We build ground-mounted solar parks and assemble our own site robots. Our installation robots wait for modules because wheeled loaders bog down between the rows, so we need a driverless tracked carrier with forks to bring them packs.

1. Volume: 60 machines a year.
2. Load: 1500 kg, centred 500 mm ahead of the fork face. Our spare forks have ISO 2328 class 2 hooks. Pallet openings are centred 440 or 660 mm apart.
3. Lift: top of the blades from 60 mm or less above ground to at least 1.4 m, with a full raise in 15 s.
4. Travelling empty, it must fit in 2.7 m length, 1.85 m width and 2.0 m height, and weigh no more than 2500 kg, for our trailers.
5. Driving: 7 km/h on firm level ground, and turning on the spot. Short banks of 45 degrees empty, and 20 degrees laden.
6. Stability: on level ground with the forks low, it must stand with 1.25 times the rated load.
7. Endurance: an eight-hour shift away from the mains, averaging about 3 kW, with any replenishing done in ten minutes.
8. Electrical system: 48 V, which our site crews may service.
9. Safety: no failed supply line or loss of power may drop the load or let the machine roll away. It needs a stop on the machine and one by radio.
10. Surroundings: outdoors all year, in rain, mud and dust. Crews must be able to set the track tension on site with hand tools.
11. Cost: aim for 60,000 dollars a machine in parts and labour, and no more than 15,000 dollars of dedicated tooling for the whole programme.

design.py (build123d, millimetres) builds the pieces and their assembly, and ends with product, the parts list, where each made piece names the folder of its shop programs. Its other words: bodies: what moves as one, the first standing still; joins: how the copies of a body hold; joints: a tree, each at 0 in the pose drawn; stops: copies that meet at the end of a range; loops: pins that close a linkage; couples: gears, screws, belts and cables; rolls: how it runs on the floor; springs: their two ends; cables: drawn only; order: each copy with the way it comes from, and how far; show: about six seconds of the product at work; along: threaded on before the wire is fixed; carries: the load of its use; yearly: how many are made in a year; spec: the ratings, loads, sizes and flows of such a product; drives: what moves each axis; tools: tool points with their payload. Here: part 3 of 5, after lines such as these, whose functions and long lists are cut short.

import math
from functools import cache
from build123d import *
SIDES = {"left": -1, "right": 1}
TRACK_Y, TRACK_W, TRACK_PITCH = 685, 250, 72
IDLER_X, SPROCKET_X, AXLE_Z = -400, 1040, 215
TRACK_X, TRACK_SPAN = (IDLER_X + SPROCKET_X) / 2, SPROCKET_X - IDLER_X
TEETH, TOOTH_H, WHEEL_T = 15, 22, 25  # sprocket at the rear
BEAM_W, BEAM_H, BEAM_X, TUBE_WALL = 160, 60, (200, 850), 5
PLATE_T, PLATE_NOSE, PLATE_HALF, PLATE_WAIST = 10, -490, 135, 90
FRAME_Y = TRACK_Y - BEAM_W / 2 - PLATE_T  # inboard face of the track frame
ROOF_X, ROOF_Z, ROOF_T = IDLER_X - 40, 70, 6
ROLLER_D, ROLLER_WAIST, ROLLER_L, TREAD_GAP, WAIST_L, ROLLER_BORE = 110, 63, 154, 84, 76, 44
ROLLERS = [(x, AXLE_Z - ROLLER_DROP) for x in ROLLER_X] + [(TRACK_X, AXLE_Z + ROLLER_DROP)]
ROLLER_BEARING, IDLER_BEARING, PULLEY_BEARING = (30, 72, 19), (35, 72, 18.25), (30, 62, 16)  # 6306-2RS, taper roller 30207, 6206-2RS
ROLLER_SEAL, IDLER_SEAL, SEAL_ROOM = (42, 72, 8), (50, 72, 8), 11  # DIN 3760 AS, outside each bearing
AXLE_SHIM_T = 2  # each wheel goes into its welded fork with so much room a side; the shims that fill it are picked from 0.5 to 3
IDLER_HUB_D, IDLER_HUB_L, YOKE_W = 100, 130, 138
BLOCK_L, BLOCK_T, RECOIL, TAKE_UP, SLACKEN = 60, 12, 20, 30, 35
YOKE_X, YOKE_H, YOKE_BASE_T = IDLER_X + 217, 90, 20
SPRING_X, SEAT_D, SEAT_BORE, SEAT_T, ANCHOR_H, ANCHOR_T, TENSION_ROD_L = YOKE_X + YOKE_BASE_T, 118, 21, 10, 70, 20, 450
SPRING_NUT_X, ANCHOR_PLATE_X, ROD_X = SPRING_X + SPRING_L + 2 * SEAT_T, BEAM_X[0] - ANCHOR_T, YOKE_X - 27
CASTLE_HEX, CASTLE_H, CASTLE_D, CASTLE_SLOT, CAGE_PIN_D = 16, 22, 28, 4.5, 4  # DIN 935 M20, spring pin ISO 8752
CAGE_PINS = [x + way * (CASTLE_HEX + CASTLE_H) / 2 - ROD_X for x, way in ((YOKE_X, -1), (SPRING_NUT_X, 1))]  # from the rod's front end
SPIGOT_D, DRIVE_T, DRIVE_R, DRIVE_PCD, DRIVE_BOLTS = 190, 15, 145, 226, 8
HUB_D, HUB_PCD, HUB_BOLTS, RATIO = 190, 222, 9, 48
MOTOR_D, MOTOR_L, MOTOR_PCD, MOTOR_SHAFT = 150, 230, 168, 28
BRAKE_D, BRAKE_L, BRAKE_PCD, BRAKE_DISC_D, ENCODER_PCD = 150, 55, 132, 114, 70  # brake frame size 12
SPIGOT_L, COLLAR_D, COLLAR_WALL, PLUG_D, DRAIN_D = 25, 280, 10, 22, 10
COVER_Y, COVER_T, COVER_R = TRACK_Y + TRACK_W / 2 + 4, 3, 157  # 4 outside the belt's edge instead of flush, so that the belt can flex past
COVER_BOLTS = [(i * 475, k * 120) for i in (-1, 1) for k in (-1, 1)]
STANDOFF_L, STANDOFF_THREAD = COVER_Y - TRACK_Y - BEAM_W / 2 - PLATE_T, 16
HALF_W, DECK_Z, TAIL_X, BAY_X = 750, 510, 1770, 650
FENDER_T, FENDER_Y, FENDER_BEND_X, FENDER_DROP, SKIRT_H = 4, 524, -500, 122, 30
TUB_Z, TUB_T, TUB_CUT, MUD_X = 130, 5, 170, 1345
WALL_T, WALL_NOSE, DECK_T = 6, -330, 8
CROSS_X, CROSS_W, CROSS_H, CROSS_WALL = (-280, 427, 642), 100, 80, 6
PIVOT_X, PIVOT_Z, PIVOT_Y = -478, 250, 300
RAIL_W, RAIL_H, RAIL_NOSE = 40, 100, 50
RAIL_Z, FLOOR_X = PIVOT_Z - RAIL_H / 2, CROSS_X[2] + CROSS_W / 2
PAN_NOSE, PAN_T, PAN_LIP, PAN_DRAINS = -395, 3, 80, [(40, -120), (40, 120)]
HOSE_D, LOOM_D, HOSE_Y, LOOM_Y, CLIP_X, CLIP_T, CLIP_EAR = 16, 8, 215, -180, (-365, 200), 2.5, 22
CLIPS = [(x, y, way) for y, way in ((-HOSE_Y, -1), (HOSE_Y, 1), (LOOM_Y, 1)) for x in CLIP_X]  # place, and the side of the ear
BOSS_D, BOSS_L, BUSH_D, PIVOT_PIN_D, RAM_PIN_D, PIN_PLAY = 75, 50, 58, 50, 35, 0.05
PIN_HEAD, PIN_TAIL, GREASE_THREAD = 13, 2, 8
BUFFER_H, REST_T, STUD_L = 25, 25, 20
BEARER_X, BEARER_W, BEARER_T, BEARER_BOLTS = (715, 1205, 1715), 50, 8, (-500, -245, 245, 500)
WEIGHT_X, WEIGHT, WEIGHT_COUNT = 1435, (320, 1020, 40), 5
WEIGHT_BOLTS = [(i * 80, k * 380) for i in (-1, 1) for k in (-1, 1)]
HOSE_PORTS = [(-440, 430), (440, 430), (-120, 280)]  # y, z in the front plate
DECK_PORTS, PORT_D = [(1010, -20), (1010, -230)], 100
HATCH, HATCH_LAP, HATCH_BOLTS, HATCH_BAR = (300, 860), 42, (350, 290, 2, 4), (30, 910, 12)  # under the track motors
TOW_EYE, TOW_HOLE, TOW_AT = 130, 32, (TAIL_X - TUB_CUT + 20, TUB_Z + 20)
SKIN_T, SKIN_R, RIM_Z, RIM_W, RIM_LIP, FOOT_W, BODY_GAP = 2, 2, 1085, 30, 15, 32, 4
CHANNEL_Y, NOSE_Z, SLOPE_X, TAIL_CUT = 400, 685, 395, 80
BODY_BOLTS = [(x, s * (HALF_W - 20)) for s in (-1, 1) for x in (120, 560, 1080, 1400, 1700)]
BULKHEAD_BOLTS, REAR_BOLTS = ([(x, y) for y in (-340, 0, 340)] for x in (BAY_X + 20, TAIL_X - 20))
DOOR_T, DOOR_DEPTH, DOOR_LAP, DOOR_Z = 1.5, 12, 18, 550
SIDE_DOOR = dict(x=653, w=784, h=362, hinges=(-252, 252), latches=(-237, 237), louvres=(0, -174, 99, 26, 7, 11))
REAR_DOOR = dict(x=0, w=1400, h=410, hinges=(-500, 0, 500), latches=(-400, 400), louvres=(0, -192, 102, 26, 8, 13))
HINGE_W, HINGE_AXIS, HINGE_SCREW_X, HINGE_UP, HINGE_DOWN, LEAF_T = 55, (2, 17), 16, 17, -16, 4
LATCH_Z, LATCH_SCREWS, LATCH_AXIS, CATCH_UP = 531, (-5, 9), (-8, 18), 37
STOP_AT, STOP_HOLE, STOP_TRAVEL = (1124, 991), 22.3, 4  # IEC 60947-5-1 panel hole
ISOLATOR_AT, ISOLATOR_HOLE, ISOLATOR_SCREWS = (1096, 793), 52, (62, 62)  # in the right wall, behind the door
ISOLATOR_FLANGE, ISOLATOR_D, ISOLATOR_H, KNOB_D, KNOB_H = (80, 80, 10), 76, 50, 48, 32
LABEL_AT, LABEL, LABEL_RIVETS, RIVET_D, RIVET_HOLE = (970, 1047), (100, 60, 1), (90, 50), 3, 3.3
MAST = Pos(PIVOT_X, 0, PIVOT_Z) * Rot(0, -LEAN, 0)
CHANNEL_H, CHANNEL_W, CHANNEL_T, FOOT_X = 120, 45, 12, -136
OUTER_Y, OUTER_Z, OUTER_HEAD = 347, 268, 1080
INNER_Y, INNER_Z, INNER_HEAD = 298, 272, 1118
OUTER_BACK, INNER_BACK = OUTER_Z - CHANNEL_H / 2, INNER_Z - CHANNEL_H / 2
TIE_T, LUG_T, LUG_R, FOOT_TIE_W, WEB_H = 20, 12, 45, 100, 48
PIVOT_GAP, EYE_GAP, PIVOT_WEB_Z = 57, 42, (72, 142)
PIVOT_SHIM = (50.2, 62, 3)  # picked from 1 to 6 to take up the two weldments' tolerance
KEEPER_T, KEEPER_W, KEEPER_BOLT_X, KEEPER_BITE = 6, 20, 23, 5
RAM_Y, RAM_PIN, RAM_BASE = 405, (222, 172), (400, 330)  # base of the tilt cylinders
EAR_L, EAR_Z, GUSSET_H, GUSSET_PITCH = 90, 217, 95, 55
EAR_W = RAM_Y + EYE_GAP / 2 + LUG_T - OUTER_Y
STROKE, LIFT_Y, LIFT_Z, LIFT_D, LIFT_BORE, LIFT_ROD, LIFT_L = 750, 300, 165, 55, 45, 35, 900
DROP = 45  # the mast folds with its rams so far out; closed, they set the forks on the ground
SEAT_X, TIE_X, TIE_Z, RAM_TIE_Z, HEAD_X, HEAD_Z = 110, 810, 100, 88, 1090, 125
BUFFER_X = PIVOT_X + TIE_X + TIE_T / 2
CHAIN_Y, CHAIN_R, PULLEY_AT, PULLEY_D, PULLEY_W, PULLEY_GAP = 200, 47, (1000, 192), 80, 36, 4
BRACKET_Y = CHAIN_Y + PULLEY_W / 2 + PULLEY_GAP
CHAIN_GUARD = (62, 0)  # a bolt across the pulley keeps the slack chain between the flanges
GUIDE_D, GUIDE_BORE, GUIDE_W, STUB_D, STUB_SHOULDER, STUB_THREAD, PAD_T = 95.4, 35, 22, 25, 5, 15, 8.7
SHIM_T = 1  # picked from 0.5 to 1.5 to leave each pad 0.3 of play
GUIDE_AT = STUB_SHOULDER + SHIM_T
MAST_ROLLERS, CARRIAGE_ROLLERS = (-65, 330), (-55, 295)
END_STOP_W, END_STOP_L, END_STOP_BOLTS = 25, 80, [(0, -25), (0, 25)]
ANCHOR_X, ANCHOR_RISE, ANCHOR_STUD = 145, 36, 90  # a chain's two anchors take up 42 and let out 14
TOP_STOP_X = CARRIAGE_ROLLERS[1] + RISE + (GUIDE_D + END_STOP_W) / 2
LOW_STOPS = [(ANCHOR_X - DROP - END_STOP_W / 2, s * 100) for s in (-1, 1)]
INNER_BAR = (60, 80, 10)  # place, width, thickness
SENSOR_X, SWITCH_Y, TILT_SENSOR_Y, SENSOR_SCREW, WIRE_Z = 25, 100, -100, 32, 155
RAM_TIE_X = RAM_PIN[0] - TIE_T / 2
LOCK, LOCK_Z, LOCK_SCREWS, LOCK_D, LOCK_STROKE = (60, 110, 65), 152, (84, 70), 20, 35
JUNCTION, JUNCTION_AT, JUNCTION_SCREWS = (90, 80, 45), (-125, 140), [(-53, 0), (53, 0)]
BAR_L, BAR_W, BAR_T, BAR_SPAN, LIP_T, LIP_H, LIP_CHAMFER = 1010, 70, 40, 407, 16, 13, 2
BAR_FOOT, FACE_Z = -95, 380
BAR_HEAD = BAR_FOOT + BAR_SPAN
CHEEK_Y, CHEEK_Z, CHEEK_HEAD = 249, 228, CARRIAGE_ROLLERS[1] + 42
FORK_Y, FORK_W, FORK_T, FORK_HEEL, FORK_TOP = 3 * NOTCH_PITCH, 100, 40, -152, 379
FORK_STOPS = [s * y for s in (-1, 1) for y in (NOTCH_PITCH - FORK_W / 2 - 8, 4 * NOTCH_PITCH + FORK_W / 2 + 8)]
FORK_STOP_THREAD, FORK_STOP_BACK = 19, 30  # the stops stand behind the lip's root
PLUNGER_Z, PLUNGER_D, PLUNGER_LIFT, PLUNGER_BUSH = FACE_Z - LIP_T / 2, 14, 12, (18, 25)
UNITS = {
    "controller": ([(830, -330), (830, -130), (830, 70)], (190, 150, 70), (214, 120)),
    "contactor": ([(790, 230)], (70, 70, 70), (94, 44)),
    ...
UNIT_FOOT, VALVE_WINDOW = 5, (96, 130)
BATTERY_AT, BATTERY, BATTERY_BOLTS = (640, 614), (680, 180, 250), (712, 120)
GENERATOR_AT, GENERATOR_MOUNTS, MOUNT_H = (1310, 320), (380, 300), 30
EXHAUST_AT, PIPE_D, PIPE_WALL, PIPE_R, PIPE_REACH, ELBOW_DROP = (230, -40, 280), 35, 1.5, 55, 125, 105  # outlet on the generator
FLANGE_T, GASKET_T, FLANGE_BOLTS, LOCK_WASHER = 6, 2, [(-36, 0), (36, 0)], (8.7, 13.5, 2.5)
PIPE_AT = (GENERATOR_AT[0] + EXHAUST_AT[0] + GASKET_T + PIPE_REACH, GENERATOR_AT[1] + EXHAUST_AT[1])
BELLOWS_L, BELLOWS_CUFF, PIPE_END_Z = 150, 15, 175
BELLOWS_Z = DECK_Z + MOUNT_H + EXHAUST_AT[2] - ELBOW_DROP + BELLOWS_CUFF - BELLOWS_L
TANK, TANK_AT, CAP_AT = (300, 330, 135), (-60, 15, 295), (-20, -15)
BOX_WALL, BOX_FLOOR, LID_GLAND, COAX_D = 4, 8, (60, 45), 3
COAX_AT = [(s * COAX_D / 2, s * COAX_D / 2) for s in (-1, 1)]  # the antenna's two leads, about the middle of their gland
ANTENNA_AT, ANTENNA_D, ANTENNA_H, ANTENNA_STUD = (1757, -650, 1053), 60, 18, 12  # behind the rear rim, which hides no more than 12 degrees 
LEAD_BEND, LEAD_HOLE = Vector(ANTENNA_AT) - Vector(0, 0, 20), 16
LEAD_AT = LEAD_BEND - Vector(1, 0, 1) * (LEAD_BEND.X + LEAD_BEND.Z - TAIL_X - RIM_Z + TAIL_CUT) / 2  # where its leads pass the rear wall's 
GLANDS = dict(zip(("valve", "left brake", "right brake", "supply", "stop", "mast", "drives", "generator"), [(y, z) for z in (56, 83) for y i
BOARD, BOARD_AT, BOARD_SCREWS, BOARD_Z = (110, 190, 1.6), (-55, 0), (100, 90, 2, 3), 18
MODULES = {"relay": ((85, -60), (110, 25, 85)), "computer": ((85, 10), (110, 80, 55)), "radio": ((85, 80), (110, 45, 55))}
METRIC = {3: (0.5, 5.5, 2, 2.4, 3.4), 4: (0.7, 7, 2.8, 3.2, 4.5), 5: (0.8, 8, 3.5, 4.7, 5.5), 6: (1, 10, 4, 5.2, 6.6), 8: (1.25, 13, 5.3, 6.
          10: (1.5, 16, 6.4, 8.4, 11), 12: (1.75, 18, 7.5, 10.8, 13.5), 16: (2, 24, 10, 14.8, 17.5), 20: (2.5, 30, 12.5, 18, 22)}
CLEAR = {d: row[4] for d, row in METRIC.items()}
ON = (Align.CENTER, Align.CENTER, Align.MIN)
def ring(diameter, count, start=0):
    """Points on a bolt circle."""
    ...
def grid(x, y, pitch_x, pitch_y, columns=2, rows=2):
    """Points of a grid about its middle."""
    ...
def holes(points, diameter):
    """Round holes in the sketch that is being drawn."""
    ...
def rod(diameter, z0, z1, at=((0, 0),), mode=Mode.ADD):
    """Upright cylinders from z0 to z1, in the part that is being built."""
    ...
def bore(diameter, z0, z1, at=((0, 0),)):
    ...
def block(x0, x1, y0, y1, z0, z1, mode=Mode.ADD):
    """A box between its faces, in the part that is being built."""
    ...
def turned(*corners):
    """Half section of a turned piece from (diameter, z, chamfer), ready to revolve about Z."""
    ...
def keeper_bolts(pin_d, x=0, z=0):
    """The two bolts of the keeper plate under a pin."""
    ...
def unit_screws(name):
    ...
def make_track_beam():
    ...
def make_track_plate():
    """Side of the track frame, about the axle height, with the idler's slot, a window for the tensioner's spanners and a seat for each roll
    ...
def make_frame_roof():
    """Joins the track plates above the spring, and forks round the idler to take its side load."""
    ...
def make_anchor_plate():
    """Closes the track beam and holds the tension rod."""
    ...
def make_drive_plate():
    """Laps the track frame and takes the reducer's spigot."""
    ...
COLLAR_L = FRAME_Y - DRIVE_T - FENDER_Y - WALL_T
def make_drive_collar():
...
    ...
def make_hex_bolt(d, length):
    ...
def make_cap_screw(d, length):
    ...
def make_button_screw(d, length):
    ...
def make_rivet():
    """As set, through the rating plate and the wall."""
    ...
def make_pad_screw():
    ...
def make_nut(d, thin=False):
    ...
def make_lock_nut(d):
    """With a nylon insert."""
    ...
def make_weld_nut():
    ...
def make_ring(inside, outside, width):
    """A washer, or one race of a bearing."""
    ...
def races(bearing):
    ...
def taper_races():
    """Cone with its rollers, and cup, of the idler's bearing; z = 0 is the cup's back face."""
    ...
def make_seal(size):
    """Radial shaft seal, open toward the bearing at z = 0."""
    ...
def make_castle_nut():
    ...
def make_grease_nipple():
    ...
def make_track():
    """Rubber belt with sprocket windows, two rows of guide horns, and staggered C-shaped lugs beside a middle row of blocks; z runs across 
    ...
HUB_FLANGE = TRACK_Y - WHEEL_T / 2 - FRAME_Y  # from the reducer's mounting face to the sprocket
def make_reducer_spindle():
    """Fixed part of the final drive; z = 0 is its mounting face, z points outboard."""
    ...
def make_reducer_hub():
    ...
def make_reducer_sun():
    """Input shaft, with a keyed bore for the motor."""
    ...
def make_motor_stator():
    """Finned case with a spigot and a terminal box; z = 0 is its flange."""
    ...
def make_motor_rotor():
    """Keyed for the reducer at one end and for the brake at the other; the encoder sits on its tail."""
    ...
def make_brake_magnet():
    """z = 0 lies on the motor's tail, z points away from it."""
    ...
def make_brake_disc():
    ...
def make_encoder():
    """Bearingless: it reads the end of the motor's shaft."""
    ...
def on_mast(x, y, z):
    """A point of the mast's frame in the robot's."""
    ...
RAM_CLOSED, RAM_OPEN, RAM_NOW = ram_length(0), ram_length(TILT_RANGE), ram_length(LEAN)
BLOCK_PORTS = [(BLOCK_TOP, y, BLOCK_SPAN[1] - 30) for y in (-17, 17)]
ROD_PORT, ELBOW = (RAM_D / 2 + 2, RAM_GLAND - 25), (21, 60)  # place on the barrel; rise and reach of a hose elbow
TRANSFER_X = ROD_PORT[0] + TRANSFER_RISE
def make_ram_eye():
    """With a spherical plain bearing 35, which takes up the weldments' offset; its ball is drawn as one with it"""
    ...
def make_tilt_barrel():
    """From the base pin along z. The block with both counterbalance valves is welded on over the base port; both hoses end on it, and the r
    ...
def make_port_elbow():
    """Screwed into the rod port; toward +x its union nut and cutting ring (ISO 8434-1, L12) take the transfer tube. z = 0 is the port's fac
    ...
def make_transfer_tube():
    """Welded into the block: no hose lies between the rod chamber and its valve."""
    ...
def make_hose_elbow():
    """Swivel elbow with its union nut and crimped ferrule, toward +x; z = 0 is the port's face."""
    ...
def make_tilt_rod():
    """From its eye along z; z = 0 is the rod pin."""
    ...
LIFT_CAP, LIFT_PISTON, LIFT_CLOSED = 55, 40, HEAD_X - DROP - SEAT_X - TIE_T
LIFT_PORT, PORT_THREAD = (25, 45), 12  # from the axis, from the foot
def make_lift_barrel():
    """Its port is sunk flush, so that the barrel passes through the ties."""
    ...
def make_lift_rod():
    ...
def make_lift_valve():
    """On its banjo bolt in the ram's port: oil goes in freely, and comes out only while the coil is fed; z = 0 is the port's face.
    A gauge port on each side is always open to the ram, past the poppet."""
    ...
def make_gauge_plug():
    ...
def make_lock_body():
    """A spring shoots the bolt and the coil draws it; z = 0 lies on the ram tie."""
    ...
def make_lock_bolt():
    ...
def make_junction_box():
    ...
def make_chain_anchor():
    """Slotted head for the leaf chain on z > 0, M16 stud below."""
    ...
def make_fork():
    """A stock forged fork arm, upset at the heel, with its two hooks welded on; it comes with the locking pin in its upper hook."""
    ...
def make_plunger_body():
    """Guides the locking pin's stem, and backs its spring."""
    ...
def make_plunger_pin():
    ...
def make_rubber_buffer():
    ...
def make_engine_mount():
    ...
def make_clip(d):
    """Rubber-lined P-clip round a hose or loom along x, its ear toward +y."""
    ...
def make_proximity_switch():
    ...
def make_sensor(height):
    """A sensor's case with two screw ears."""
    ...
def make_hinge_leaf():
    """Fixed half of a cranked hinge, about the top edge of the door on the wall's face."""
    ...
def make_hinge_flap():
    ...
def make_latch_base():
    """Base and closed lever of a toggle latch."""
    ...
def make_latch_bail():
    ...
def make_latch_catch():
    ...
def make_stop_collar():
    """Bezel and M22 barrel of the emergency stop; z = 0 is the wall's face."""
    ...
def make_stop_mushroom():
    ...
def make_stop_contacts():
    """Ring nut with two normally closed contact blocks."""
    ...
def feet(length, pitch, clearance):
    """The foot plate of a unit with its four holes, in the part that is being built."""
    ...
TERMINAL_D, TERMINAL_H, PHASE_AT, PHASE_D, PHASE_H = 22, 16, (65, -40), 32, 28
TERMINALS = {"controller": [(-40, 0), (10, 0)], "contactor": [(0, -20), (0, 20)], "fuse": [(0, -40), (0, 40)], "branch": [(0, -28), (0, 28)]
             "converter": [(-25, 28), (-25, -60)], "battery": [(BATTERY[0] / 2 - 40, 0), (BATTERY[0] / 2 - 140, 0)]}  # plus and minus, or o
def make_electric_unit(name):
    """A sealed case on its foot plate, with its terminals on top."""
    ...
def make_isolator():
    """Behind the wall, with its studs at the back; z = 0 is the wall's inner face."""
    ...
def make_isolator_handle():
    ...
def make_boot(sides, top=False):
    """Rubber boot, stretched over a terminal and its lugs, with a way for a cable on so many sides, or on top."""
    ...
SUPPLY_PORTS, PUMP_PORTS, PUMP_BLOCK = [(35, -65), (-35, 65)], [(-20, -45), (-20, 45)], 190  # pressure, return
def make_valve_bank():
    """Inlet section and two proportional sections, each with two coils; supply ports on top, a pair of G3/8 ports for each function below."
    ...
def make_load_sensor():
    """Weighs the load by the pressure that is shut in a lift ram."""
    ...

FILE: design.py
def make_power_pack():
    """Motor, gear pump in its manifold, and the tank with filler and return filter."""
    _, (length, width, height), pitch = UNITS["pump"]
    with BuildPart() as p:
        feet(width, pitch, CLEAR[6])
        block(-45, 5, -80, 80, 0, PUMP_BLOCK)
        with BuildSketch(Plane.YZ.offset(5)):
            with Locations((0, height / 2 + 2)):
                RectangleRounded(width, height, 25)
        extrude(amount=length / 2 - 5)
        with Locations((-45, 0, 100)):
            Cylinder(75, length / 2 - 45, rotation=(0, -90, 0), align=ON)
        rod(TERMINAL_D, PUMP_BLOCK, PUMP_BLOCK + TERMINAL_H, PUMP_PORTS)
        rod(50, height, height + 30, [(150, -40), (70, 40)])
        block(-170, -110, -25, 25, 160, 210)  # terminal box
    return p.part


def make_battery():
    length, width, height = BATTERY
    with BuildPart() as p:
        feet(width, BATTERY_BOLTS, CLEAR[8])
        with BuildSketch():
            RectangleRounded(length, width, 10)
        extrude(amount=height)
        rod(TERMINAL_D, height, height + TERMINAL_H, TERMINALS["battery"])
        sockets("battery")
    return p.part


def make_generator():
    """Engine and alternator on a base plate; z = 0 lies on the rubber mounts."""
    length, width = GENERATOR_MOUNTS
    with BuildPart() as p:
        with BuildSketch():
            RectangleRounded(length + 50, width + 50, 15)
            holes(grid(0, 0, length, width), CLEAR[8])
        extrude(amount=6)
        with BuildSketch(Plane.XZ.offset(100)):  # crankcase
            with Locations((-50, 150)):
                RectangleRounded(210, 290, 40)
        extrude(amount=-200)
        with Locations((-50, -100, 150)):
            Cylinder(105, 110, rotation=(90, 0, 0), align=ON)  # alternator
        with Locations((40, 0, 160)):
            Box(120, 130, 170, rotation=(0, 65, 0), align=ON)  # cylinder
        block(100, EXHAUST_AT[0], -130, 60, 220, 340)  # silencer
        block(110, 220, 62, 170, 200, 330)  # air cleaner
        with Locations(Plane(EXHAUST_AT, (0, 1, 0), (1, 0, 0))):
            bore(PIPE_D - 2 * PIPE_WALL, -40, 0)
            bore(8, -14, 0, FLANGE_BOLTS)
        sockets("generator")
    return p.part


def make_bellows():
    """Braided, with a cuff for the pipe at each end."""
    cuff, braid, end = PIPE_D + 3, PIPE_D + 15, BELLOWS_L - BELLOWS_CUFF
    with BuildPart() as p:
        revolve(turned((PIPE_D + 0.2, 0), (cuff, 0), (cuff, BELLOWS_CUFF), (braid, BELLOWS_CUFF, 4), (braid, end, 4), (cuff, end), (cuff, BELLOWS_L), (PIPE_D + 0.2, BELLOWS_L)), Axis.Z)
    return p.part


def make_fan_shroud():
    with BuildPart() as p:
        revolve(turned((0, 0), (280, 0), (280, 50, 12), (180, 50), (170, 85, 8), (0, 85)), Axis.Z)
    return p.part


def make_fuel_tank():
    with BuildPart() as p:
        Box(*TANK, align=ON)
        fillet(p.edges().filter_by(Axis.Z), 45)
        fillet(p.edges().group_by(Axis.Z)[-1], 25)
    return p.part


def make_fuel_cap():
    with BuildPart() as p:
        revolve(turned((0, 0), (50, 0), (50, 10), (66, 10), (66, 52, 5), (0, 52)), Axis.Z)
        with Locations(*[(x, y, 12) for x, y in ring(76, 10)]):
            Cylinder(7, 40, align=ON, mode=Mode.SUBTRACT)
    return p.part


BOX = UNITS["box"][1]
LID_SCREWS = grid(0, 0, BOX[0] - 16, BOX[1] - 16)
MODULE_SCREWS = [(x + s * (size[0] / 2 + 6), y) for (x, y), size in MODULES.values() for s in (-1, 1)]


def make_control_box():
    """Die-cast enclosure with gland holes in its front wall and bosses for the board."""
    length, width, height = BOX
    with BuildPart() as p:
        feet(width, UNITS["box"][2], CLEAR[6])
        Box(length, width, height, align=ON)
        with Locations((0, 0, BOX_FLOOR)):
            Box(length - 2 * BOX_WALL, width - 2 * BOX_WALL, height, align=ON, mode=Mode.SUBTRACT)
        rod(12, 0, height, LID_SCREWS)
        rod(7, 0, BOARD_Z, grid(*BOARD_AT, *BOARD_SCREWS))
        bore(5, height - 14, height, LID_SCREWS)
        bore(3, BOARD_Z - 9, BOARD_Z, grid(*BOARD_AT, *BOARD_SCREWS))
        bore(4, 1, BOX_FLOOR, MODULE_SCREWS)
        with Locations(*[(-length / 2, y, z) for y, z in GLANDS.values()]):
            Cylinder(10, 2 * BOX_WALL, rotation=(0, 90, 0), mode=Mode.SUBTRACT)
    return p.part


def make_control_lid():
    with BuildPart() as p:
        Box(BOX[0], BOX[1], BOX_WALL, align=ON)
        bore(CLEAR[5], 0, BOX_WALL, LID_SCREWS)
        bore(20, 0, BOX_WALL, [LID_GLAND])
    return p.part


def make_antenna():
    """Both leads leave through the stud."""
    with BuildPart() as p:
        revolve(turned((8, -ANTENNA_STUD), (12, -ANTENNA_STUD), (12, 0), (ANTENNA_D, 0), (ANTENNA_D, ANTENNA_H, 8), (0, ANTENNA_H), (0, 0), (8, 0)), Axis.Z)
    return p.part


def make_gland(lead_d=LOOM_D, leads=((0, 0),)):
    """Its insert has a hole for each lead, and seals on it."""
    with BuildPart() as p:
        revolve(turned((0, -8), (20, -8), (20, 0), (26, 0), (26, 6), (22, 6), (22, 22, 3), (0, 22)), Axis.Z)
        bore(lead_d, -8, 22, leads)
    return p.part


def make_grommet(hole, t, blind=False):
    """Lines a cable hole, or if blind shuts a hole; z = 0 is one face of the plate."""
    inside, lip = 0 if blind else hole - 8, round(1.06 * hole)
    with BuildPart() as p:
        revolve(turned((inside, -2), (hole + 6, -2), (hole + 6, 0), (hole, 0), (hole, t), (lip, t), (lip, t + 2), (inside, t + 2)), Axis.Z)
    return p.part


def make_module(name):
    """A unit in the control box, with two screw ears."""
    length, width, height = MODULES[name][1]
    with BuildPart() as p:
        Box(length + 24, 14, 3, align=ON)
        Box(length, width, height, align=ON)
        bore(CLEAR[4], 0, 3, [(s * (length / 2 + 6), 0) for s in (-1, 1)])
    return p.part


# ======== Places

X, Y, Z = Vector(1, 0, 0), Vector(0, 1, 0), Vector(0, 0, 1)
S = tuple(SIDES.values())
FLIP = Rot(180, 0, 0)


def at(x, y, z, z_dir, x_dir):
    return Location(Plane((x, y, z), x_dir, z_dir))


def axial(way, x, y, z):
    """Own z across the robot, toward the side given; own x to the rear."""
    return at(x, y, z, Y * way, X)


def facing(way, x, y, z):
    """Own z across the robot, toward the side given; own y up."""
    return at(x, y, z, Y * way, X * -way)


def upright(y, t, x=0, z=0):
    """A plate drawn in side view, centred on y."""
    return facing(-1, x, y + t / 2, z)


def across(x, y=0, z=0, way=1):
    """Own z along the robot; own y up."""
    return at(x, y, z, X * way, Y * way)


def spots(place, points, z=0):
    return [place * Pos(x, y, z) for x, y in points]


def ends(places, distance):
    """Both ends of each axle, own z outward."""
    return [place * turn * Pos(0, 0, distance) for place in places for turn in (Rot(), FLIP)]


DRIVES = [axial(s, SPROCKET_X, s * FRAME_Y, AXLE_Z) for s in S]
MOTORS = [drive * Pos(0, 0, -SPIGOT_L) for drive in DRIVES]
BRAKES = [motor * Pos(0, 0, -MOTOR_L) * FLIP for motor in MOTORS]
IDLERS = [axial(s, IDLER_X, s * TRACK_Y, AXLE_Z) for s in S]
WHEELS = [axial(s, x, s * TRACK_Y, z) for s in S for x, z in ROLLERS]
SEAT_MOUTHS = [at(x, s * TRACK_Y, z, Y * s, Z * math.copysign(1, z - AXLE_Z)) for s in S for x, z in ROLLERS]  # own x out of the seat
TENSION_RODS = [across(ROD_X, s * TRACK_Y, AXLE_Z) for s in S]
SIDE_PLATES = [facing(s, TRACK_X, s * COVER_Y, AXLE_Z) for s in S]
COLLAR_COVERS = [facing(s, SPROCKET_X, s * FENDER_Y, AXLE_Z) for s in S]
LUG_Y = [s * (RAM_Y + k * (EYE_GAP + LUG_T) / 2) for s in S for k in (-1, 1)]
RAM_FACE = RAM_Y + EYE_GAP / 2 + LUG_T
PIVOT_PINS = [MAST * facing(s, 0, s * (PIVOT_Y + PIVOT_GAP / 2 + LUG_T), 0) for s in S]
RAM_PINS = [facing(s, RAM_BASE[0], s * RAM_FACE, RAM_BASE[1]) for s in S] + [MAST * facing(s, RAM_PIN[0], s * RAM_FACE, RAM_PIN[1]) for s in S]
PINS = [(place, PIVOT_PIN_D) for place in PIVOT_PINS] + [(place, RAM_PIN_D) for place in RAM_PINS]
RAM_WAY = (Vector(on_mast(RAM_PIN[0], 0, RAM_PIN[1])) - Vector(RAM_BASE[0], 0, RAM_BASE[1])).normalized()
BARRELS = [at(RAM_BASE[0], s * RAM_Y, RAM_BASE[1], RAM_WAY, Y.cross(RAM_WAY)) for s in S]
ELBOWS = [place * at(x, s * y, z, X, -Z) for s, place in zip(S, BARRELS) for x, y, z in BLOCK_PORTS]  # for the base hose, then the rod hose, of each ram
LIFTS = [MAST * at(SEAT_X + TIE_T, s * LIFT_Y, LIFT_Z, X, Y * -s) for s in S]
LIFT_VALVES = [MAST * at(SEAT_X + TIE_T + LIFT_PORT[1], s * (LIFT_Y - LIFT_PORT[0]), LIFT_Z, Y * -s, -Z) for s in S]
GAUGE_PORTS = {way: [MAST * across(SEAT_X + TIE_T + LIFT_PORT[1] + way * GAUGE_PORT[0], s * (LIFT_Y - LIFT_PORT[0] - GAUGE_PORT[1]), LIFT_Z, way) for s in S]
               for way in (-1, 1)}  # toward the mast's foot, and its head
LOCK_AT, MAST_BOX = MAST * across(RAM_TIE_X, 0, LOCK_Z, -1), MAST * across(RAM_TIE_X, *JUNCTION_AT, -1)
STUBS = [MAST * axial(s, x, s * y, z) for xs, y, z in ((MAST_ROLLERS, INNER_Y, OUTER_Z), (CARRIAGE_ROLLERS, CHEEK_Y, INNER_Z)) for s in S for x in xs]
PULLEYS = [MAST * axial(s, PULLEY_AT[0], s * CHAIN_Y, PULLEY_AT[1]) for s in S]
ANCHORS = [MAST * at(x + TIE_T, s * CHAIN_Y, PULLEY_AT[1] + k * CHAIN_R, X, -Z) for x, k in ((TIE_X, -1), (ANCHOR_X, 1)) for s in S]
PLUNGERS = [MAST * across(FORK_TOP, s * FORK_Y, PLUNGER_Z) for s in S]
SENSORS = [MAST * Pos(SENSOR_X, TILT_SENSOR_Y, OUTER_BACK - TIE_T) * FLIP, MAST * at(TIE_X + TIE_T, 0, WIRE_Z, X, -Z)]
DOORS = [(facing(s, SIDE_DOOR["x"], s * HALF_W, DOOR_Z + SIDE_DOOR["h"]), SIDE_DOOR) for s in S] + [(across(TAIL_X, 0, DOOR_Z + REAR_DOOR["h"]), REAR_DOOR)]
HINGES = [place * Pos(x, 0) for place, door in DOORS for x in door["hinges"]]
LATCHES = [place * Pos(x, LATCH_Z - DOOR_Z - door["h"]) for place, door in DOORS for x in door["latches"]]
STOP_BUTTONS = [facing(s, STOP_AT[0], s * HALF_W, STOP_AT[1]) for s in S]
ISOLATOR, RATING_PLATE = facing(-1, ISOLATOR_AT[0], HALF_W - SKIN_T, ISOLATOR_AT[1]), facing(-1, LABEL_AT[0], -HALF_W, LABEL_AT[1])
DECK = Pos(0, 0, DECK_Z)
UNIT_AT = {name: spots(DECK, places) for name, (places, _, _) in UNITS.items()}
BATTERIES = [DECK * Pos(BATTERY_AT[0], s * BATTERY_AT[1]) for s in S]
GENERATOR = DECK * Pos(*GENERATOR_AT, MOUNT_H)
EXHAUST = GENERATOR * across(*EXHAUST_AT)
FLANGES = [EXHAUST * Pos(0, 0, GASKET_T), at(*PIPE_AT, DECK_Z, Z, Y)]
CARRIAGE_STOPS = [MAST * axial(-s, TOP_STOP_X, s * (INNER_Y - CHANNEL_T), INNER_Z) for s in S] + spots(MAST, LOW_STOPS, INNER_BACK + INNER_BAR[2])
CLIP_AT = [at(x, y, RAIL_Z + PAN_T, Z, X * way) for x, y, way in CLIPS]
CONTROL = UNIT_AT["box"][0]
HINGE_SCREWS = [(s * HINGE_SCREW_X, 0) for s in (-1, 1)]


def post(name, k=0, copy=0, toward=X):
    """Foot of a unit's k-th terminal; own x is the way its cable leaves."""
    places, height = {"battery": (BATTERIES, BATTERY[2]), "isolator": ([ISOLATOR], ISOLATOR_H)}.get(name) or (UNIT_AT[name], UNITS[name][1][2])
    return places[copy] * at(*TERMINALS[name][k], height, Z, toward)


BOOTS = {  # each on the unit named
    "End boot": [("Battery-1", post("battery", k, 0, Y)) for k in (0, 1)] + [("Isolator-1", post("isolator", k, 0, -X)) for k in (0, 1)]
    + [("Battery-2", post("battery", 1, 1, -Y)), ("Main fuse-1", post("fuse", 1, 0, Y)), ("Main contactor-1", post("contactor", 0, 0, -Y)),
       ("Main contactor-1", post("contactor", 1, 0, Y)), ("Pump controller-1", post("controller", 0, 0, Y))],
    "Through boot": [("Main fuse-1", post("fuse", 0, 0, Y)), ("Pump controller-1", post("controller", 1, 0, Y))] + [(f"Drive controller-{k}", post("controller", 0, k, Y)) for k in (1, 2)],
    "Tee boot": [("Battery-2", post("battery", 0, 1, Y))] + [(f"Drive controller-{k}", post("controller", 1, k, Y)) for k in (1, 2)],
    "Top boot": [(unit, post(name, k, copy)) for unit, name, copy in (("Converter fuse-1", "branch", 0), ("Generator fuse-1", "branch", 1), ("Converter-1", "converter", 0)) for k in (0, 1)],
}


def copies(shape, places):
    return [place * shape for place in places]


if __name__ == "__main__":
    roller_races, pulley_races, guide_races = map(races, (ROLLER_BEARING, PULLEY_BEARING, (GUIDE_BORE, GUIDE_D, GUIDE_W)))
    idler_races = taper_races()
    assembly = Compound(children=[
        *copies(make_cross_member(), [at(x, 0, RAIL_Z - CROSS_H / 2, Z, Y) for x in CROSS_X]),  # Cross member
        *copies(make_track_beam(), [Pos(BEAM_X[0], s * TRACK_Y, AXLE_Z) for s in S]),  # Track beam
        *copies(make_track_plate(), [upright(s * (TRACK_Y + k * (BEAM_W + PLATE_T) / 2), PLATE_T, 0, AXLE_Z) for s in S for k in (-1, 1)]),  # Track plate
        *copies(make_anchor_plate(), [across(ANCHOR_PLATE_X, s * TRACK_Y, AXLE_Z) for s in S]),  # Anchor plate
        *copies(make_frame_roof(), [Pos(0, s * TRACK_Y, AXLE_Z + ROOF_Z) for s in S]),  # Frame roof
        *copies(make_drive_plate(), [place * Pos(0, 0, -DRIVE_T) for place in DRIVES]),  # Drive plate
        *copies(make_drive_collar(), [place * Pos(0, 0, -DRIVE_T - COLLAR_L) for place in DRIVES]),  # Drive collar
        *copies(make_collar_cover(), COLLAR_COVERS),  # Collar cover
        *copies(make_grommet(PLUG_D, WALL_T, blind=True), [q for place in COLLAR_COVERS for q in spots(place, LOW_BOLTS)]),  # Blanking plug
        *copies(make_standoff(), [q for place in SIDE_PLATES for q in spots(place, COVER_BOLTS, -STANDOFF_L)]),  # Standoff
        *copies(make_chassis_rail(), [Pos(PIVOT_X, s * PIVOT_Y, PIVOT_Z) for s in S]),  # Chassis rail
        *copies(make_rail_gusset(), [upright(s * PIVOT_Y, TIE_T, CROSS_X[0] - CROSS_W / 2, RAIL_Z) for s in S]),  # Rail gusset
        Location() * make_floor_pan(),  # Floor pan-1
        *copies(make_clip(HOSE_D), CLIP_AT[:4]),  # Hose clip
        *copies(make_clip(LOOM_D), CLIP_AT[4:]),  # Loom clip
        *copies(make_hex_bolt(6, 16), [place * Pos(0, CLIP_EAR, CLIP_T) for place in CLIP_AT]),  # Clip bolt
        *copies(make_lock_nut(6), [place * Pos(0, CLIP_EAR, -PAN_T) * FLIP for place in CLIP_AT]),  # Clip nut
        *copies(make_pivot_boss(), [upright(s * PIVOT_Y, BOSS_L, PIVOT_X, PIVOT_Z) for s in S]),  # Pivot boss
        *copies(make_pivot_bush(), [upright(s * PIVOT_Y, BOSS_L, PIVOT_X, PIVOT_Z) for s in S]),  # Pivot bush
        *copies(make_ram_lug(), [upright(y, LUG_T, *RAM_BASE) for y in LUG_Y]),  # Ram lug
        *copies(make_chassis_wall(), [upright(s * (FENDER_Y + WALL_T / 2), WALL_T) for s in S]),  # Chassis wall
        across(BAY_X) * make_front_plate(),  # Front plate-1
        Location() * make_tub(),  # Tub-1
        *copies(make_tow_eye(), [upright(s * (FENDER_Y + WALL_T / 2), TIE_T, *TOW_AT) for s in S]),  # Tow eye
        *copies(make_hatch_bar(), [Pos(SPROCKET_X + s * HATCH_BOLTS[0] / 2, 0, TUB_Z + TUB_T) for s in S]),  # Hatch bar
        Pos(SPROCKET_X, 0, TUB_Z - FENDER_T) * make_hatch(),  # Hatch-1
        *copies(make_hex_bolt(8, 20), spots(Pos(SPROCKET_X, 0, TUB_Z - FENDER_T) * FLIP, grid(0, 0, *HATCH_BOLTS))),  # Hatch bolt
        *copies(make_mud_plate(), [across(MUD_X, y, TUB_Z + TUB_T) for y in (FENDER_T - HALF_W, FENDER_Y + WALL_T)]),  # Mud plate
        *copies(make_skirt(), [upright(s * (HALF_W - FENDER_T / 2), FENDER_T) for s in S]),  # Skirt
        Location() * make_left_fender(),  # Left fender-1
        Location() * make_right_fender(),  # Right fender-1
        *copies(make_weld_nut(), [Pos(x, s * y, DECK_Z - FENDER_T) * FLIP for s in S for x, y in FENDER_NUTS]),  # Weld nut
        *copies(make_deck_bearer(), [at(x - BEARER_W / 2, 0, DECK_Z - DECK_T, -Z, Y) for x in BEARER_X]),  # Deck bearer
        *copies(make_rest_block(), [Pos(BUFFER_X, s * PIVOT_Y, RAIL_Z + RAIL_H) for s in S]),  # Rest block
        *copies(make_rubber_buffer(), [Pos(BUFFER_X, s * PIVOT_Y, RAIL_Z + RAIL_H + REST_T) for s in S]),  # Mast rest
        *copies(make_counterweight(), [Pos(WEIGHT_X, 0, TUB_Z + TUB_T + k * WEIGHT[2]) for k in range(WEIGHT_COUNT)]),  # Counterweight
        *copies(make_hex_bolt(20, 240), spots(Pos(WEIGHT_X, 0, TUB_Z) * FLIP, WEIGHT_BOLTS)),  # Weight bolt
        *copies(make_lock_nut(20), spots(Pos(WEIGHT_X, 0, TUB_Z + TUB_T + WEIGHT_COUNT * WEIGHT[2]), WEIGHT_BOLTS)),  # Weight nut
        Pos(0, 0, DECK_Z - DECK_T) * make_deck(),  # Deck-1
        *copies(make_hex_bolt(8, 16), spots(DECK, [(x, y) for x in BEARER_X for y in BEARER_BOLTS])),  # Deck bolt
        *copies(make_grommet(PORT_D, DECK_T), spots(DECK, DECK_PORTS, -DECK_T)),  # Deck grommet
        *copies(make_grommet(PORT_D, WALL_T), spots(across(BAY_X), HOSE_PORTS)),  # Hose grommet

        *copies(make_roller(), WHEELS),  # Roller
        *copies(make_roller_axle(), WHEELS),  # Roller axle
        *copies(roller_races[0], ends(WHEELS, ROLLER_SPAN / 2 - ROLLER_BEARING[2])),  # Roller inner race
        *copies(roller_races[1], ends(WHEELS, ROLLER_SPAN / 2 - ROLLER_BEARING[2])),  # Roller outer race
        *copies(make_roller_spacer(), ends(WHEELS, ROLLER_SPAN / 2)),  # Roller spacer
        *copies(make_seal(ROLLER_SEAL), ends(WHEELS, ROLLER_L / 2 - ROLLER_SEAL[2])),  # Roller seal
        *copies(make_track_shim(), ends(SEAT_MOUTHS, BEAM_W / 2 - AXLE_SHIM_T)),  # Track shim
        *copies(make_axle_cap(), ends(WHEELS, BEAM_W / 2 + PLATE_T)),  # Axle cap
        *copies(make_hex_bolt(12, 30), ends(WHEELS, BEAM_W / 2 + 2 * PLATE_T)),  # Roller bolt
        *copies(make_idler_disc(), [place * Pos(0, 0, -WHEEL_T / 2) for place in IDLERS]),  # Idler disc
        *copies(make_idler_hub(), IDLERS),  # Idler hub
        *copies(make_idler_axle(), IDLERS),  # Idler axle
        *copies(make_setting_ring(), ends(IDLERS, IDLER_SHOULDER)),  # Setting ring
        *copies(idler_races[0], ends(IDLERS, IDLER_SPAN / 2 - IDLER_BEARING[2])),  # Idler inner race
        *copies(idler_races[1], ends(IDLERS, IDLER_SPAN / 2 - IDLER_BEARING[2])),  # Idler outer race
        *copies(make_idler_spacer(), ends(IDLERS, IDLER_SPAN / 2)),  # Idler spacer
        *copies(make_seal(IDLER_SEAL), ends(IDLERS, IDLER_HUB_L / 2 - IDLER_SEAL[2])),  # Idler seal
        *copies(make_yoke_shim(), ends([place * Rot(0, 0, 180) for place in IDLERS], YOKE_W / 2 - AXLE_SHIM_T)),  # Yoke shim
        *copies(make_yoke_leg(), ends(IDLERS, YOKE_W / 2)),  # Yoke leg
        *copies(make_slide_block(), ends(IDLERS, YOKE_W / 2 + PLATE_T)),  # Slide block
        *copies(make_slide_cap(), ends(IDLERS, YOKE_W / 2 + PLATE_T + BLOCK_T)),  # Slide cap
        *copies(make_hex_bolt(16, 35), ends(IDLERS, YOKE_W / 2 + 2 * PLATE_T + BLOCK_T)),  # Idler bolt
        *copies(make_yoke_base(), [across(YOKE_X, s * TRACK_Y, AXLE_Z) for s in S]),  # Yoke base
        *copies(make_spring_seat(), [across(x, s * TRACK_Y, AXLE_Z, way) for s in S for x, way in ((SPRING_X, 1), (SPRING_NUT_X, -1))]),  # Spring seat
        *copies(make_recoil_spring(), [across(SPRING_X + SEAT_T, s * TRACK_Y, AXLE_Z) for s in S]),  # Recoil spring
        *copies(make_tension_rod(), TENSION_RODS),  # Tension rod
        *copies(make_castle_nut(), [across(SPRING_NUT_X, s * TRACK_Y, AXLE_Z) for s in S]),  # Tension nut
        *copies(make_castle_nut(), [across(YOKE_X, s * TRACK_Y, AXLE_Z, -1) for s in S]),  # Yoke nut
        *copies(make_ring(2.4, CAGE_PIN_D, CASTLE_D), [place * at(0, -CASTLE_D / 2, z, Y, X) for place in TENSION_RODS for z in CAGE_PINS]),  # Cage pin
        *copies(make_nut(20, thin=True), [across(ANCHOR_PLATE_X, s * TRACK_Y, AXLE_Z, -1) for s in S]),  # Jam nut

        *copies(make_reducer_spindle(), DRIVES),  # Reducer spindle
        *copies(make_reducer_hub(), DRIVES),  # Reducer hub
        *copies(make_reducer_sun(), DRIVES),  # Reducer sun
        *copies(make_cap_screw(12, 30), [q * FLIP for place in DRIVES for q in spots(place, ring(DRIVE_PCD, DRIVE_BOLTS, 22.5), -DRIVE_T)]),  # Drive bolt
        *copies(make_sprocket(), [place * Pos(0, 0, HUB_FLANGE + WHEEL_T) * FLIP for place in DRIVES]),  # Sprocket
        *copies(make_hex_bolt(12, 45), [q for place in DRIVES for q in spots(place, ring(HUB_PCD, HUB_BOLTS), HUB_FLANGE + WHEEL_T)]),  # Sprocket bolt
        *copies(make_motor_stator(), MOTORS),  # Motor stator
        *copies(make_motor_rotor(), MOTORS),  # Motor rotor

        *copies(make_cap_screw(8, 25), [q * FLIP for place in MOTORS for q in spots(place, ring(MOTOR_PCD, 4, 45), -12)]),  # Motor screw
        *copies(make_brake_magnet(), BRAKES),  # Brake magnet
        *copies(make_brake_disc(), BRAKES),  # Brake disc
        *copies(make_cap_screw(6, 65), [q for place in BRAKES for q in spots(place, ring(BRAKE_PCD, 3), BRAKE_L)]),  # Brake screw
        *copies(make_encoder(), [place * Pos(0, 0, BRAKE_L) for place in BRAKES]),  # Motor encoder
        *copies(make_cap_screw(4, 10), [q for place in BRAKES for q in spots(place, ring(ENCODER_PCD, 2), BRAKE_L + 3)]),  # Encoder screw
        *copies(make_track(), [axial(-1, TRACK_X, s * TRACK_Y, AXLE_Z) for s in S]),  # Track
        *copies(make_side_plate(), SIDE_PLATES),  # Side plate
        *copies(make_hex_bolt(8, 16), [q for place in SIDE_PLATES for q in spots(place, COVER_BOLTS, COVER_T)]),  # Side plate bolt

        *copies(make_outer_rail(), [MAST * axial(-s, 0, s * OUTER_Y, OUTER_Z) for s in S]),  # Outer rail
        MAST * Pos(0, 0, OUTER_BACK - TIE_T) * make_foot_tie(),  # Foot tie-1
        MAST * across(-FOOT_TIE_W / 2, 0, OUTER_BACK - TIE_T) * make_foot_web(),  # Foot web-1
        *copies(make_pivot_plate(), [MAST * facing(s, 0, s * (PIVOT_Y + (k * (PIVOT_GAP + LUG_T) - LUG_T) / 2), 0) for s in S for k in (-1, 1)]),  # Pivot plate
        *copies(make_pivot_web(), [MAST * across(FOOT_TIE_W / 2 - LUG_T, s * PIVOT_Y, sum(PIVOT_WEB_Z) / 2) for s in S]),  # Pivot web
        *copies(make_cylinder_seat(), [MAST * across(SEAT_X, s * LIFT_Y, LIFT_Z) for s in S]),  # Cylinder seat
        *copies(make_seat_gusset(), [MAST * upright(s * (PIVOT_Y + (PIVOT_GAP + LUG_T) / 2), LUG_T) for s in S]),  # Seat gusset
        MAST * across(RAM_TIE_X) * make_ram_tie(),  # Ram tie-1
        MAST * across(TIE_X) * make_mast_tie(),  # Mast tie-1
        MAST * Pos(TIE_X, 0, TIE_Z) * make_tie_web(),  # Tie web-1
        *copies(make_head_plate(), [MAST * upright(s * (OUTER_Y + LUG_T / 2), LUG_T) for s in S]),  # Head plate
        *copies(make_ear_plate(), [MAST * Pos(RAM_PIN[0], s * (OUTER_Y + EAR_W / 2), EAR_Z) for s in S]),  # Ear plate
        *copies(make_ear_gusset(), [MAST * across(RAM_PIN[0] + (k * GUSSET_PITCH - s * PLATE_T) / 2, s * OUTER_Y, EAR_Z + LUG_T, s) for s in S for k in (-1, 1)]),  # Ear gusset
        *copies(make_ear_lug(), [MAST * facing(s, RAM_PIN[0], s * (RAM_Y + (k * (EYE_GAP + LUG_T) - LUG_T) / 2), RAM_PIN[1]) for s in S for k in (-1, 1)]),  # Ear lug
        *copies(make_pivot_pin(), PIVOT_PINS),  # Pivot pin
        *copies(make_ring(*PIVOT_SHIM), ends([MAST * axial(s, 0, s * PIVOT_Y, 0) for s in S], PIVOT_GAP / 2 - PIVOT_SHIM[2])),  # Pivot shim
        *copies(make_ram_pin(), RAM_PINS),  # Ram pin
        *copies(make_keeper(), [place * Pos(0, keeper_bolts(d)[0][1]) for place, d in PINS]),  # Keeper
        *copies(make_hex_bolt(8, 16), [q for place, d in PINS for q in spots(place, keeper_bolts(d), KEEPER_T)]),  # Keeper bolt
        *copies(make_grease_nipple(), [place * Pos(0, 0, PIN_HEAD) for place, _ in PINS]),  # Grease nipple
        *copies(make_tilt_barrel(), BARRELS),  # Tilt barrel
        *copies(make_tilt_rod(), [place * Pos(0, 0, RAM_NOW) * FLIP for place in BARRELS]),  # Tilt rod
        *copies(make_ram_eye(), [place * Pos(0, 0, RAM_NOW) * FLIP for place in BARRELS]),  # Rod eye
        *copies(make_port_elbow(), [place * at(ROD_PORT[0], 0, ROD_PORT[1], X, -Z) for place in BARRELS]),  # Port elbow
        *copies(make_transfer_tube(), [place * Pos(TRANSFER_X, 0) for place in BARRELS]),  # Transfer tube
        *copies(make_hose_elbow(), ELBOWS),  # Hose elbow
        *copies(make_lift_barrel(), LIFTS),  # Lift barrel
        *copies(make_lift_rod(), [place * Pos(0, 0, DROP) for place in LIFTS]),  # Lift rod
        *copies(make_hex_bolt(16, 40), ends([place * Pos(0, 0, (LIFT_CLOSED + DROP) / 2) for place in LIFTS], (LIFT_CLOSED + DROP) / 2 + TIE_T)),  # Cylinder bolt
        *copies(make_lift_valve(), LIFT_VALVES),  # Lift valve
        *copies(make_load_sensor(), GAUGE_PORTS[-1]),  # Load sensor
        *copies(make_gauge_plug(), GAUGE_PORTS[1]),  # Gauge plug
        LOCK_AT * make_lock_body(),  # Lock body-1
        LOCK_AT * make_lock_bolt(),  # Lock bolt-1
        *copies(make_cap_screw(8, 20), spots(LOCK_AT, grid(0, 0, *LOCK_SCREWS), UNIT_FOOT)),  # Lock screw
        MAST_BOX * make_junction_box(),  # Junction box-1
        *copies(make_cap_screw(6, 16), spots(MAST_BOX, JUNCTION_SCREWS, UNIT_FOOT)),  # Junction screw
        SENSORS[0] * make_sensor(25),  # Tilt sensor-1
        SENSORS[1] * make_sensor(60),  # Lift encoder-1
        *copies(make_cap_screw(6, 16), [q for place in SENSORS for q in spots(place, [(0, s * SENSOR_SCREW) for s in S], UNIT_FOOT)]),  # Sensor screw
        MAST * Pos(SENSOR_X, SWITCH_Y, INNER_BACK - 2) * make_proximity_switch(),  # Mast switch-1
        MAST * Pos(SENSOR_X, SWITCH_Y, OUTER_BACK - TIE_T) * FLIP * make_nut(12, thin=True),  # Switch nut-1
        MAST * axial(1, 0, -INNER_Y, INNER_Z) * make_left_inner_rail(),  # Left inner rail-1
        MAST * axial(-1, 0, INNER_Y, INNER_Z) * make_right_inner_rail(),  # Right inner rail-1
        MAST * Pos(INNER_BAR[0], 0, INNER_BACK) * make_inner_bar(),  # Inner bar-1
        MAST * across(HEAD_X) * make_head_tie(),  # Head tie-1
        MAST * Pos(HEAD_X, 0, HEAD_Z - LUG_T) * make_head_web(),  # Head web-1
        *copies(make_pulley_bracket(), [MAST * upright(s * (BRACKET_Y + TIE_T / 2), TIE_T, *PULLEY_AT) for s in S]),  # Pulley bracket
        *copies(make_pulley(), PULLEYS),  # Pulley
        *copies(pulley_races[0], ends(PULLEYS, PULLEY_GAP / 2)),  # Pulley inner race
        *copies(pulley_races[1], ends(PULLEYS, PULLEY_GAP / 2)),  # Pulley outer race
        *copies(make_pulley_spacer(), [place * Pos(0, 0, z) for place in PULLEYS for z in (-PULLEY_GAP / 2, PULLEY_W / 2)]),  # Pulley spacer
        *copies(make_pulley_pin(), [place * Pos(0, 0, -PULLEY_W / 2) for place in PULLEYS]),  # Pulley pin
        *copies(make_ring(21, 37, 3), [place * Pos(0, 0, BRACKET_Y + TIE_T - CHAIN_Y) for place in PULLEYS]),  # Pulley washer
        *copies(make_lock_nut(20), [place * Pos(0, 0, BRACKET_Y + TIE_T - CHAIN_Y + 3) for place in PULLEYS]),  # Pulley nut
        *copies(make_hex_bolt(8, 60), [place * Pos(*CHAIN_GUARD, BRACKET_Y + TIE_T - CHAIN_Y) for place in PULLEYS]),  # Chain guard bolt
        *copies(make_roller_stub(), STUBS),  # Roller stub
        *copies(make_ring(GUIDE_BORE, GUIDE_BORE + 10, SHIM_T), [place * Pos(0, 0, STUB_SHOULDER) for place in STUBS]),  # Roller shim
        *copies(guide_races[0], [place * Pos(0, 0, GUIDE_AT) for place in STUBS]),  # Mast roller race
        *copies(guide_races[1], [place * Pos(0, 0, GUIDE_AT) for place in STUBS]),  # Mast roller
        *copies(make_side_pad(), [place * Pos(0, 0, GUIDE_AT + GUIDE_W) for place in STUBS]),  # Side pad
        *copies(make_pad_screw(), [place * Pos(0, 0, GUIDE_AT + GUIDE_W + PAD_T - 1.04) for place in STUBS]),  # Pad screw
        *copies(make_carriage_stop(), CARRIAGE_STOPS),  # Carriage stop
        *copies(make_hex_bolt(10, 35), [q for place in CARRIAGE_STOPS for q in spots(place, END_STOP_BOLTS, END_STOP_W)]),  # End stop bolt
        *copies(make_chain_anchor(), [place * Pos(0, 0, ANCHOR_RISE) for place in ANCHORS]),  # Chain anchor
        *copies(make_nut(16), ends([place * Pos(0, 0, -TIE_T / 2) for place in ANCHORS], TIE_T / 2)),  # Anchor nut
        *copies(make_nut(16, thin=True), [place * Pos(0, 0, -TIE_T - METRIC[16][3]) * FLIP for place in ANCHORS]),  # Anchor jam nut
        MAST * at(BAR_HEAD, 0, FACE_Z, X, -Y) * make_upper_bar(),  # Upper bar-1
        MAST * at(BAR_FOOT, 0, FACE_Z, -X, Y) * make_lower_bar(),  # Lower bar-1
        *copies(make_carriage_cheek(), [MAST * upright(s * (CHEEK_Y - TIE_T / 2), TIE_T) for s in S]),  # Carriage cheek
        MAST * across(ANCHOR_X) * make_anchor_bar(),  # Anchor bar-1
        *copies(make_cap_screw(10, 16), [MAST * across(BAR_HEAD - LIP_H, y, FACE_Z - FORK_STOP_BACK) for y in FORK_STOPS]),  # Fork stop
        *copies(make_fork(), [MAST * upright(s * FORK_Y, FORK_W) for s in S]),  # Fork
        *copies(make_plunger_body(), PLUNGERS),  # Plunger body
        *copies(make_plunger_pin(), PLUNGERS),  # Plunger pin

        facing(-1, 0, -HALF_W, 0) * make_left_wall(),  # Left wall-1
        facing(-1, 0, HALF_W, 0) * make_right_wall(),  # Right wall-1
        across(TAIL_X) * make_rear_wall(),  # Rear wall-1
        across(TAIL_X - SKIN_T, 0, DOOR_Z + REAR_DOOR["h"] / 2, -1) * make_door_frame(),  # Door frame-1
        Pos(ANTENNA_AT) * make_antenna_shelf(),  # Antenna shelf-1
        Pos(ANTENNA_AT) * make_antenna(),  # Antenna-1
        Pos(ANTENNA_AT) * Pos(0, 0, -SKIN_T) * FLIP * make_nut(12, thin=True),  # Antenna nut-1
        at(*LEAD_AT, -X - Z, Y) * make_grommet(LEAD_HOLE, SKIN_T),  # Lead grommet-1
        *copies(make_wedge_top(), [Pos(0, s * (HALF_W + CHANNEL_Y) / 2, 0) for s in S]),  # Wedge top
        *copies(make_wedge_wall(), [upright(s * (CHANNEL_Y + SKIN_T / 2), SKIN_T) for s in S]),  # Wedge wall
        across(BAY_X, way=-1) * make_bulkhead(),  # Bulkhead-1
        *copies(make_hex_bolt(8, 16), spots(DECK, BODY_BOLTS + BULKHEAD_BOLTS + REAR_BOLTS, SKIN_T)),  # Body bolt
        *copies(make_side_door(), [place for place, _ in DOORS[:2]]),  # Side door
        DOORS[2][0] * make_rear_door(),  # Rear door-1
        *copies(make_hinge_leaf(), HINGES),  # Hinge leaf
        *copies(make_hinge_flap(), HINGES),  # Hinge flap
        *copies(make_button_screw(5, 14), [q for place in HINGES for q in spots(place * Pos(0, HINGE_UP), HINGE_SCREWS, LEAF_T)]),  # Leaf screw
        *copies(make_lock_nut(5), [q * FLIP for place in HINGES for q in spots(place * Pos(0, HINGE_UP), HINGE_SCREWS, -SKIN_T)]),  # Leaf nut
        *copies(make_button_screw(5, 14), [q for place in HINGES for q in spots(place * Pos(0, HINGE_DOWN), HINGE_SCREWS, DOOR_DEPTH + LEAF_T)]),  # Flap screw
        *copies(make_lock_nut(5), [q * FLIP for place in HINGES for q in spots(place * Pos(0, HINGE_DOWN), HINGE_SCREWS, DOOR_DEPTH - DOOR_T)]),  # Flap nut
        *copies(make_latch_base(), LATCHES),  # Latch base
        *copies(make_latch_bail(), LATCHES),  # Latch bail
        *copies(make_button_screw(4, 8), [place * Pos(0, y, -SKIN_T) * FLIP for place in LATCHES for y in LATCH_SCREWS]),  # Latch screw
        *copies(make_latch_catch(), [place * Pos(0, CATCH_UP, DOOR_DEPTH) for place in LATCHES]),  # Latch catch
        *copies(make_button_screw(4, 6), [place * Pos(0, CATCH_UP, DOOR_DEPTH - DOOR_T) * FLIP for place in LATCHES]),  # Catch screw
        *copies(make_stop_collar(), STOP_BUTTONS),  # Stop collar
        *copies(make_stop_mushroom(), STOP_BUTTONS),  # Stop button
        *copies(make_stop_contacts(), [place * Pos(0, 0, -SKIN_T) * FLIP for place in STOP_BUTTONS]),  # Stop contacts
        RATING_PLATE * make_rating_plate(),  # Rating plate-1
        *copies(make_rivet(), spots(RATING_PLATE, grid(0, 0, *LABEL_RIVETS), LABEL[2])),  # Plate rivet

        *copies(make_battery(), BATTERIES),  # Battery
        *copies(make_hex_bolt(8, 16), [q for place in BATTERIES for q in spots(place, grid(0, 0, *BATTERY_BOLTS), UNIT_FOOT)]),  # Battery bolt
        *copies(make_engine_mount(), spots(DECK, grid(*GENERATOR_AT, *GENERATOR_MOUNTS))),  # Engine mount
        GENERATOR * make_generator(),  # Generator-1
        GENERATOR * across(-155, 0, 150, -1) * make_fan_shroud(),  # Fan shroud-1
        GENERATOR * Pos(TANK_AT) * make_fuel_tank(),  # Fuel tank-1
        GENERATOR * Pos(*CAP_AT, TANK_AT[2] + TANK[2]) * make_fuel_cap(),  # Fuel cap-1
        *copies(make_lock_nut(8), spots(GENERATOR, grid(0, 0, *GENERATOR_MOUNTS), 6)),  # Engine nut
        EXHAUST * oval_flange(GASKET_T),  # Exhaust gasket-1
        GENERATOR * Pos(EXHAUST_AT) * Pos(GASKET_T, 0) * make_exhaust_elbow(),  # Exhaust elbow-1
        Pos(*PIPE_AT, BELLOWS_Z) * make_bellows(),  # Exhaust bellows-1
        Pos(*PIPE_AT, PIPE_END_Z) * make_tail_pipe(),  # Tail pipe-1
        *copies(make_pipe_flange(), FLANGES),  # Pipe flange
        *copies(make_ring(*LOCK_WASHER), [q for place in FLANGES for q in spots(place, FLANGE_BOLTS, FLANGE_T)]),  # Flange washer
        *copies(make_hex_bolt(8, 20), [q for place in FLANGES for q in spots(place, FLANGE_BOLTS, FLANGE_T + LOCK_WASHER[2])]),  # Flange bolt
        UNIT_AT["controller"][0] * make_electric_unit("controller"),  # Pump controller-1
        *copies(make_electric_unit("controller"), UNIT_AT["controller"][1:]),  # Drive controller
        UNIT_AT["contactor"][0] * make_electric_unit("contactor"),  # Main contactor-1
        UNIT_AT["fuse"][0] * make_electric_unit("fuse"),  # Main fuse-1
        UNIT_AT["branch"][0] * make_electric_unit("branch"),  # Converter fuse-1
        UNIT_AT["branch"][1] * make_electric_unit("branch"),  # Generator fuse-1
        ISOLATOR * make_isolator(),  # Isolator-1
        ISOLATOR * make_isolator_handle(),  # Isolator handle-1
        *copies(make_button_screw(5, 10), [q * FLIP for q in spots(ISOLATOR, grid(0, 0, *ISOLATOR_SCREWS), -SKIN_T)]),  # Isolator screw
        UNIT_AT["converter"][0] * make_electric_unit("converter"),  # Converter-1
        UNIT_AT["valve"][0] * make_valve_bank(),  # Valve bank-1
        UNIT_AT["pump"][0] * make_power_pack(),  # Power pack-1
        CONTROL * make_control_box(),  # Control box-1
        *copies(make_cap_screw(6, 12), spots(DECK, [point for name in UNITS for point in unit_screws(name)], UNIT_FOOT)),  # Unit screw
        *copies(make_boot(1), [place for _, place in BOOTS["End boot"]]),  # End boot
        *copies(make_boot(2), [place for _, place in BOOTS["Through boot"]]),  # Through boot
        *copies(make_boot(2, top=True), [place for _, place in BOOTS["Tee boot"]]),  # Tee boot
        *copies(make_boot(0, top=True), [place for _, place in BOOTS["Top boot"]]),  # Top boot
        CONTROL * Pos(0, 0, BOX[2]) * make_control_lid(),  # Control lid-1
        *copies(make_cap_screw(5, 12), spots(CONTROL, LID_SCREWS, BOX[2] + BOX_WALL)),  # Lid screw
        *copies(make_gland(), [CONTROL * across(-BOX[0] / 2, y, z, -1) for y, z in GLANDS.values()]),  # Gland
        CONTROL * Pos(*LID_GLAND, BOX[2] + BOX_WALL) * make_gland(COAX_D, COAX_AT),  # Antenna gland-1
        CONTROL * Pos(*BOARD_AT, BOARD_Z) * make_vehicle_board(),  # Vehicle board-1
        *copies(make_cap_screw(3, 8), spots(CONTROL, grid(*BOARD_AT, *BOARD_SCREWS), BOARD_Z + BOARD[2])),  # Board screw
        CONTROL * Pos(*MODULES["computer"][0], BOX_FLOOR) * make_module("computer"),  # Navigation computer-1
        CONTROL * Pos(*MODULES["relay"][0], BOX_FLOOR) * make_module("relay"),  # Safety relay-1
        CONTROL * Pos(*MODULES["radio"][0], BOX_FLOOR) * make_module("radio"),  # Radio receiver-1
        *copies(make_cap_screw(4, 8), spots(CONTROL, MODULE_SCREWS, BOX_FLOOR + 3)),  # Module screw
    ])


# ======== The product

BLACK, BEIGE, ZINC = "#161616 paint", "#c4bc9f paint", "zinc steel"
S235, S355, DC01, C45, CRMO = "mild steel S235", "structural steel S355", "steel DC01", "steel C45", "alloy steel 42CrMo4"


def made(material, finish, *names):
    return {name: {"folder": name.lower().replace(" ", "_"), "material": material, "finish": finish} for name in names}


def unit(name, finish, material, grams, *threads):
    return {"bought": name, "finish": finish, "material": material, "grams": grams, "threads": [t for group in threads for t in group]}


def point(place, x=0, y=0, z=0):
    return [round(v, 3) for v in (place * Pos(x, y, z)).position]


def threads(d, z0, z1, points=((0, 0),), male=False, pitch=None):
    return [{"male": male, "d": d, "pitch": pitch or METRIC[d][0], "from": [x, y, z0], "to": [x, y, z1]} for x, y in points]


REDUCER = f"planetary wheel reducer {RATIO}:1, 3000 N m, with taper roller bearings, face seal and towing disconnect"
MOTOR = "permanent-magnet motor 48 V 5 kW, 24 N m, 55 N m peak, 6000 rpm"
BRAKE = "spring-applied disc brake size 12, 24 V 40 W, 46 N m"
TILT_RAM = "hydraulic cylinder 90/45 x 430, 20 MPa, with spherical eyes, a counterbalance valve for each chamber, set to 26 MPa, and a steel transfer tube"
FORK = "forged fork arm ISO 2330, 100 x 40 x 1070, hooks ISO 2328 class 2, with its spring locking pin, 1250 kg at 500"
LIFT_RAM = "single-acting hydraulic cylinder 45/35 x 750, 20 MPa"
SHOT_BOLT = "solenoid shot bolt 20 x 35, 24 V 1.2 A, spring extended, with position switch, 10 kN side load"
GENSET = "gasoline generator set 48 V 5 kW with electric start, spark arrester and breaker"
HINGE = "cranked friction hinge 55 x 50, adjustable to 4 N m"
E_STOP = "emergency stop button 22 mm, latching, two NC contacts 24 V"
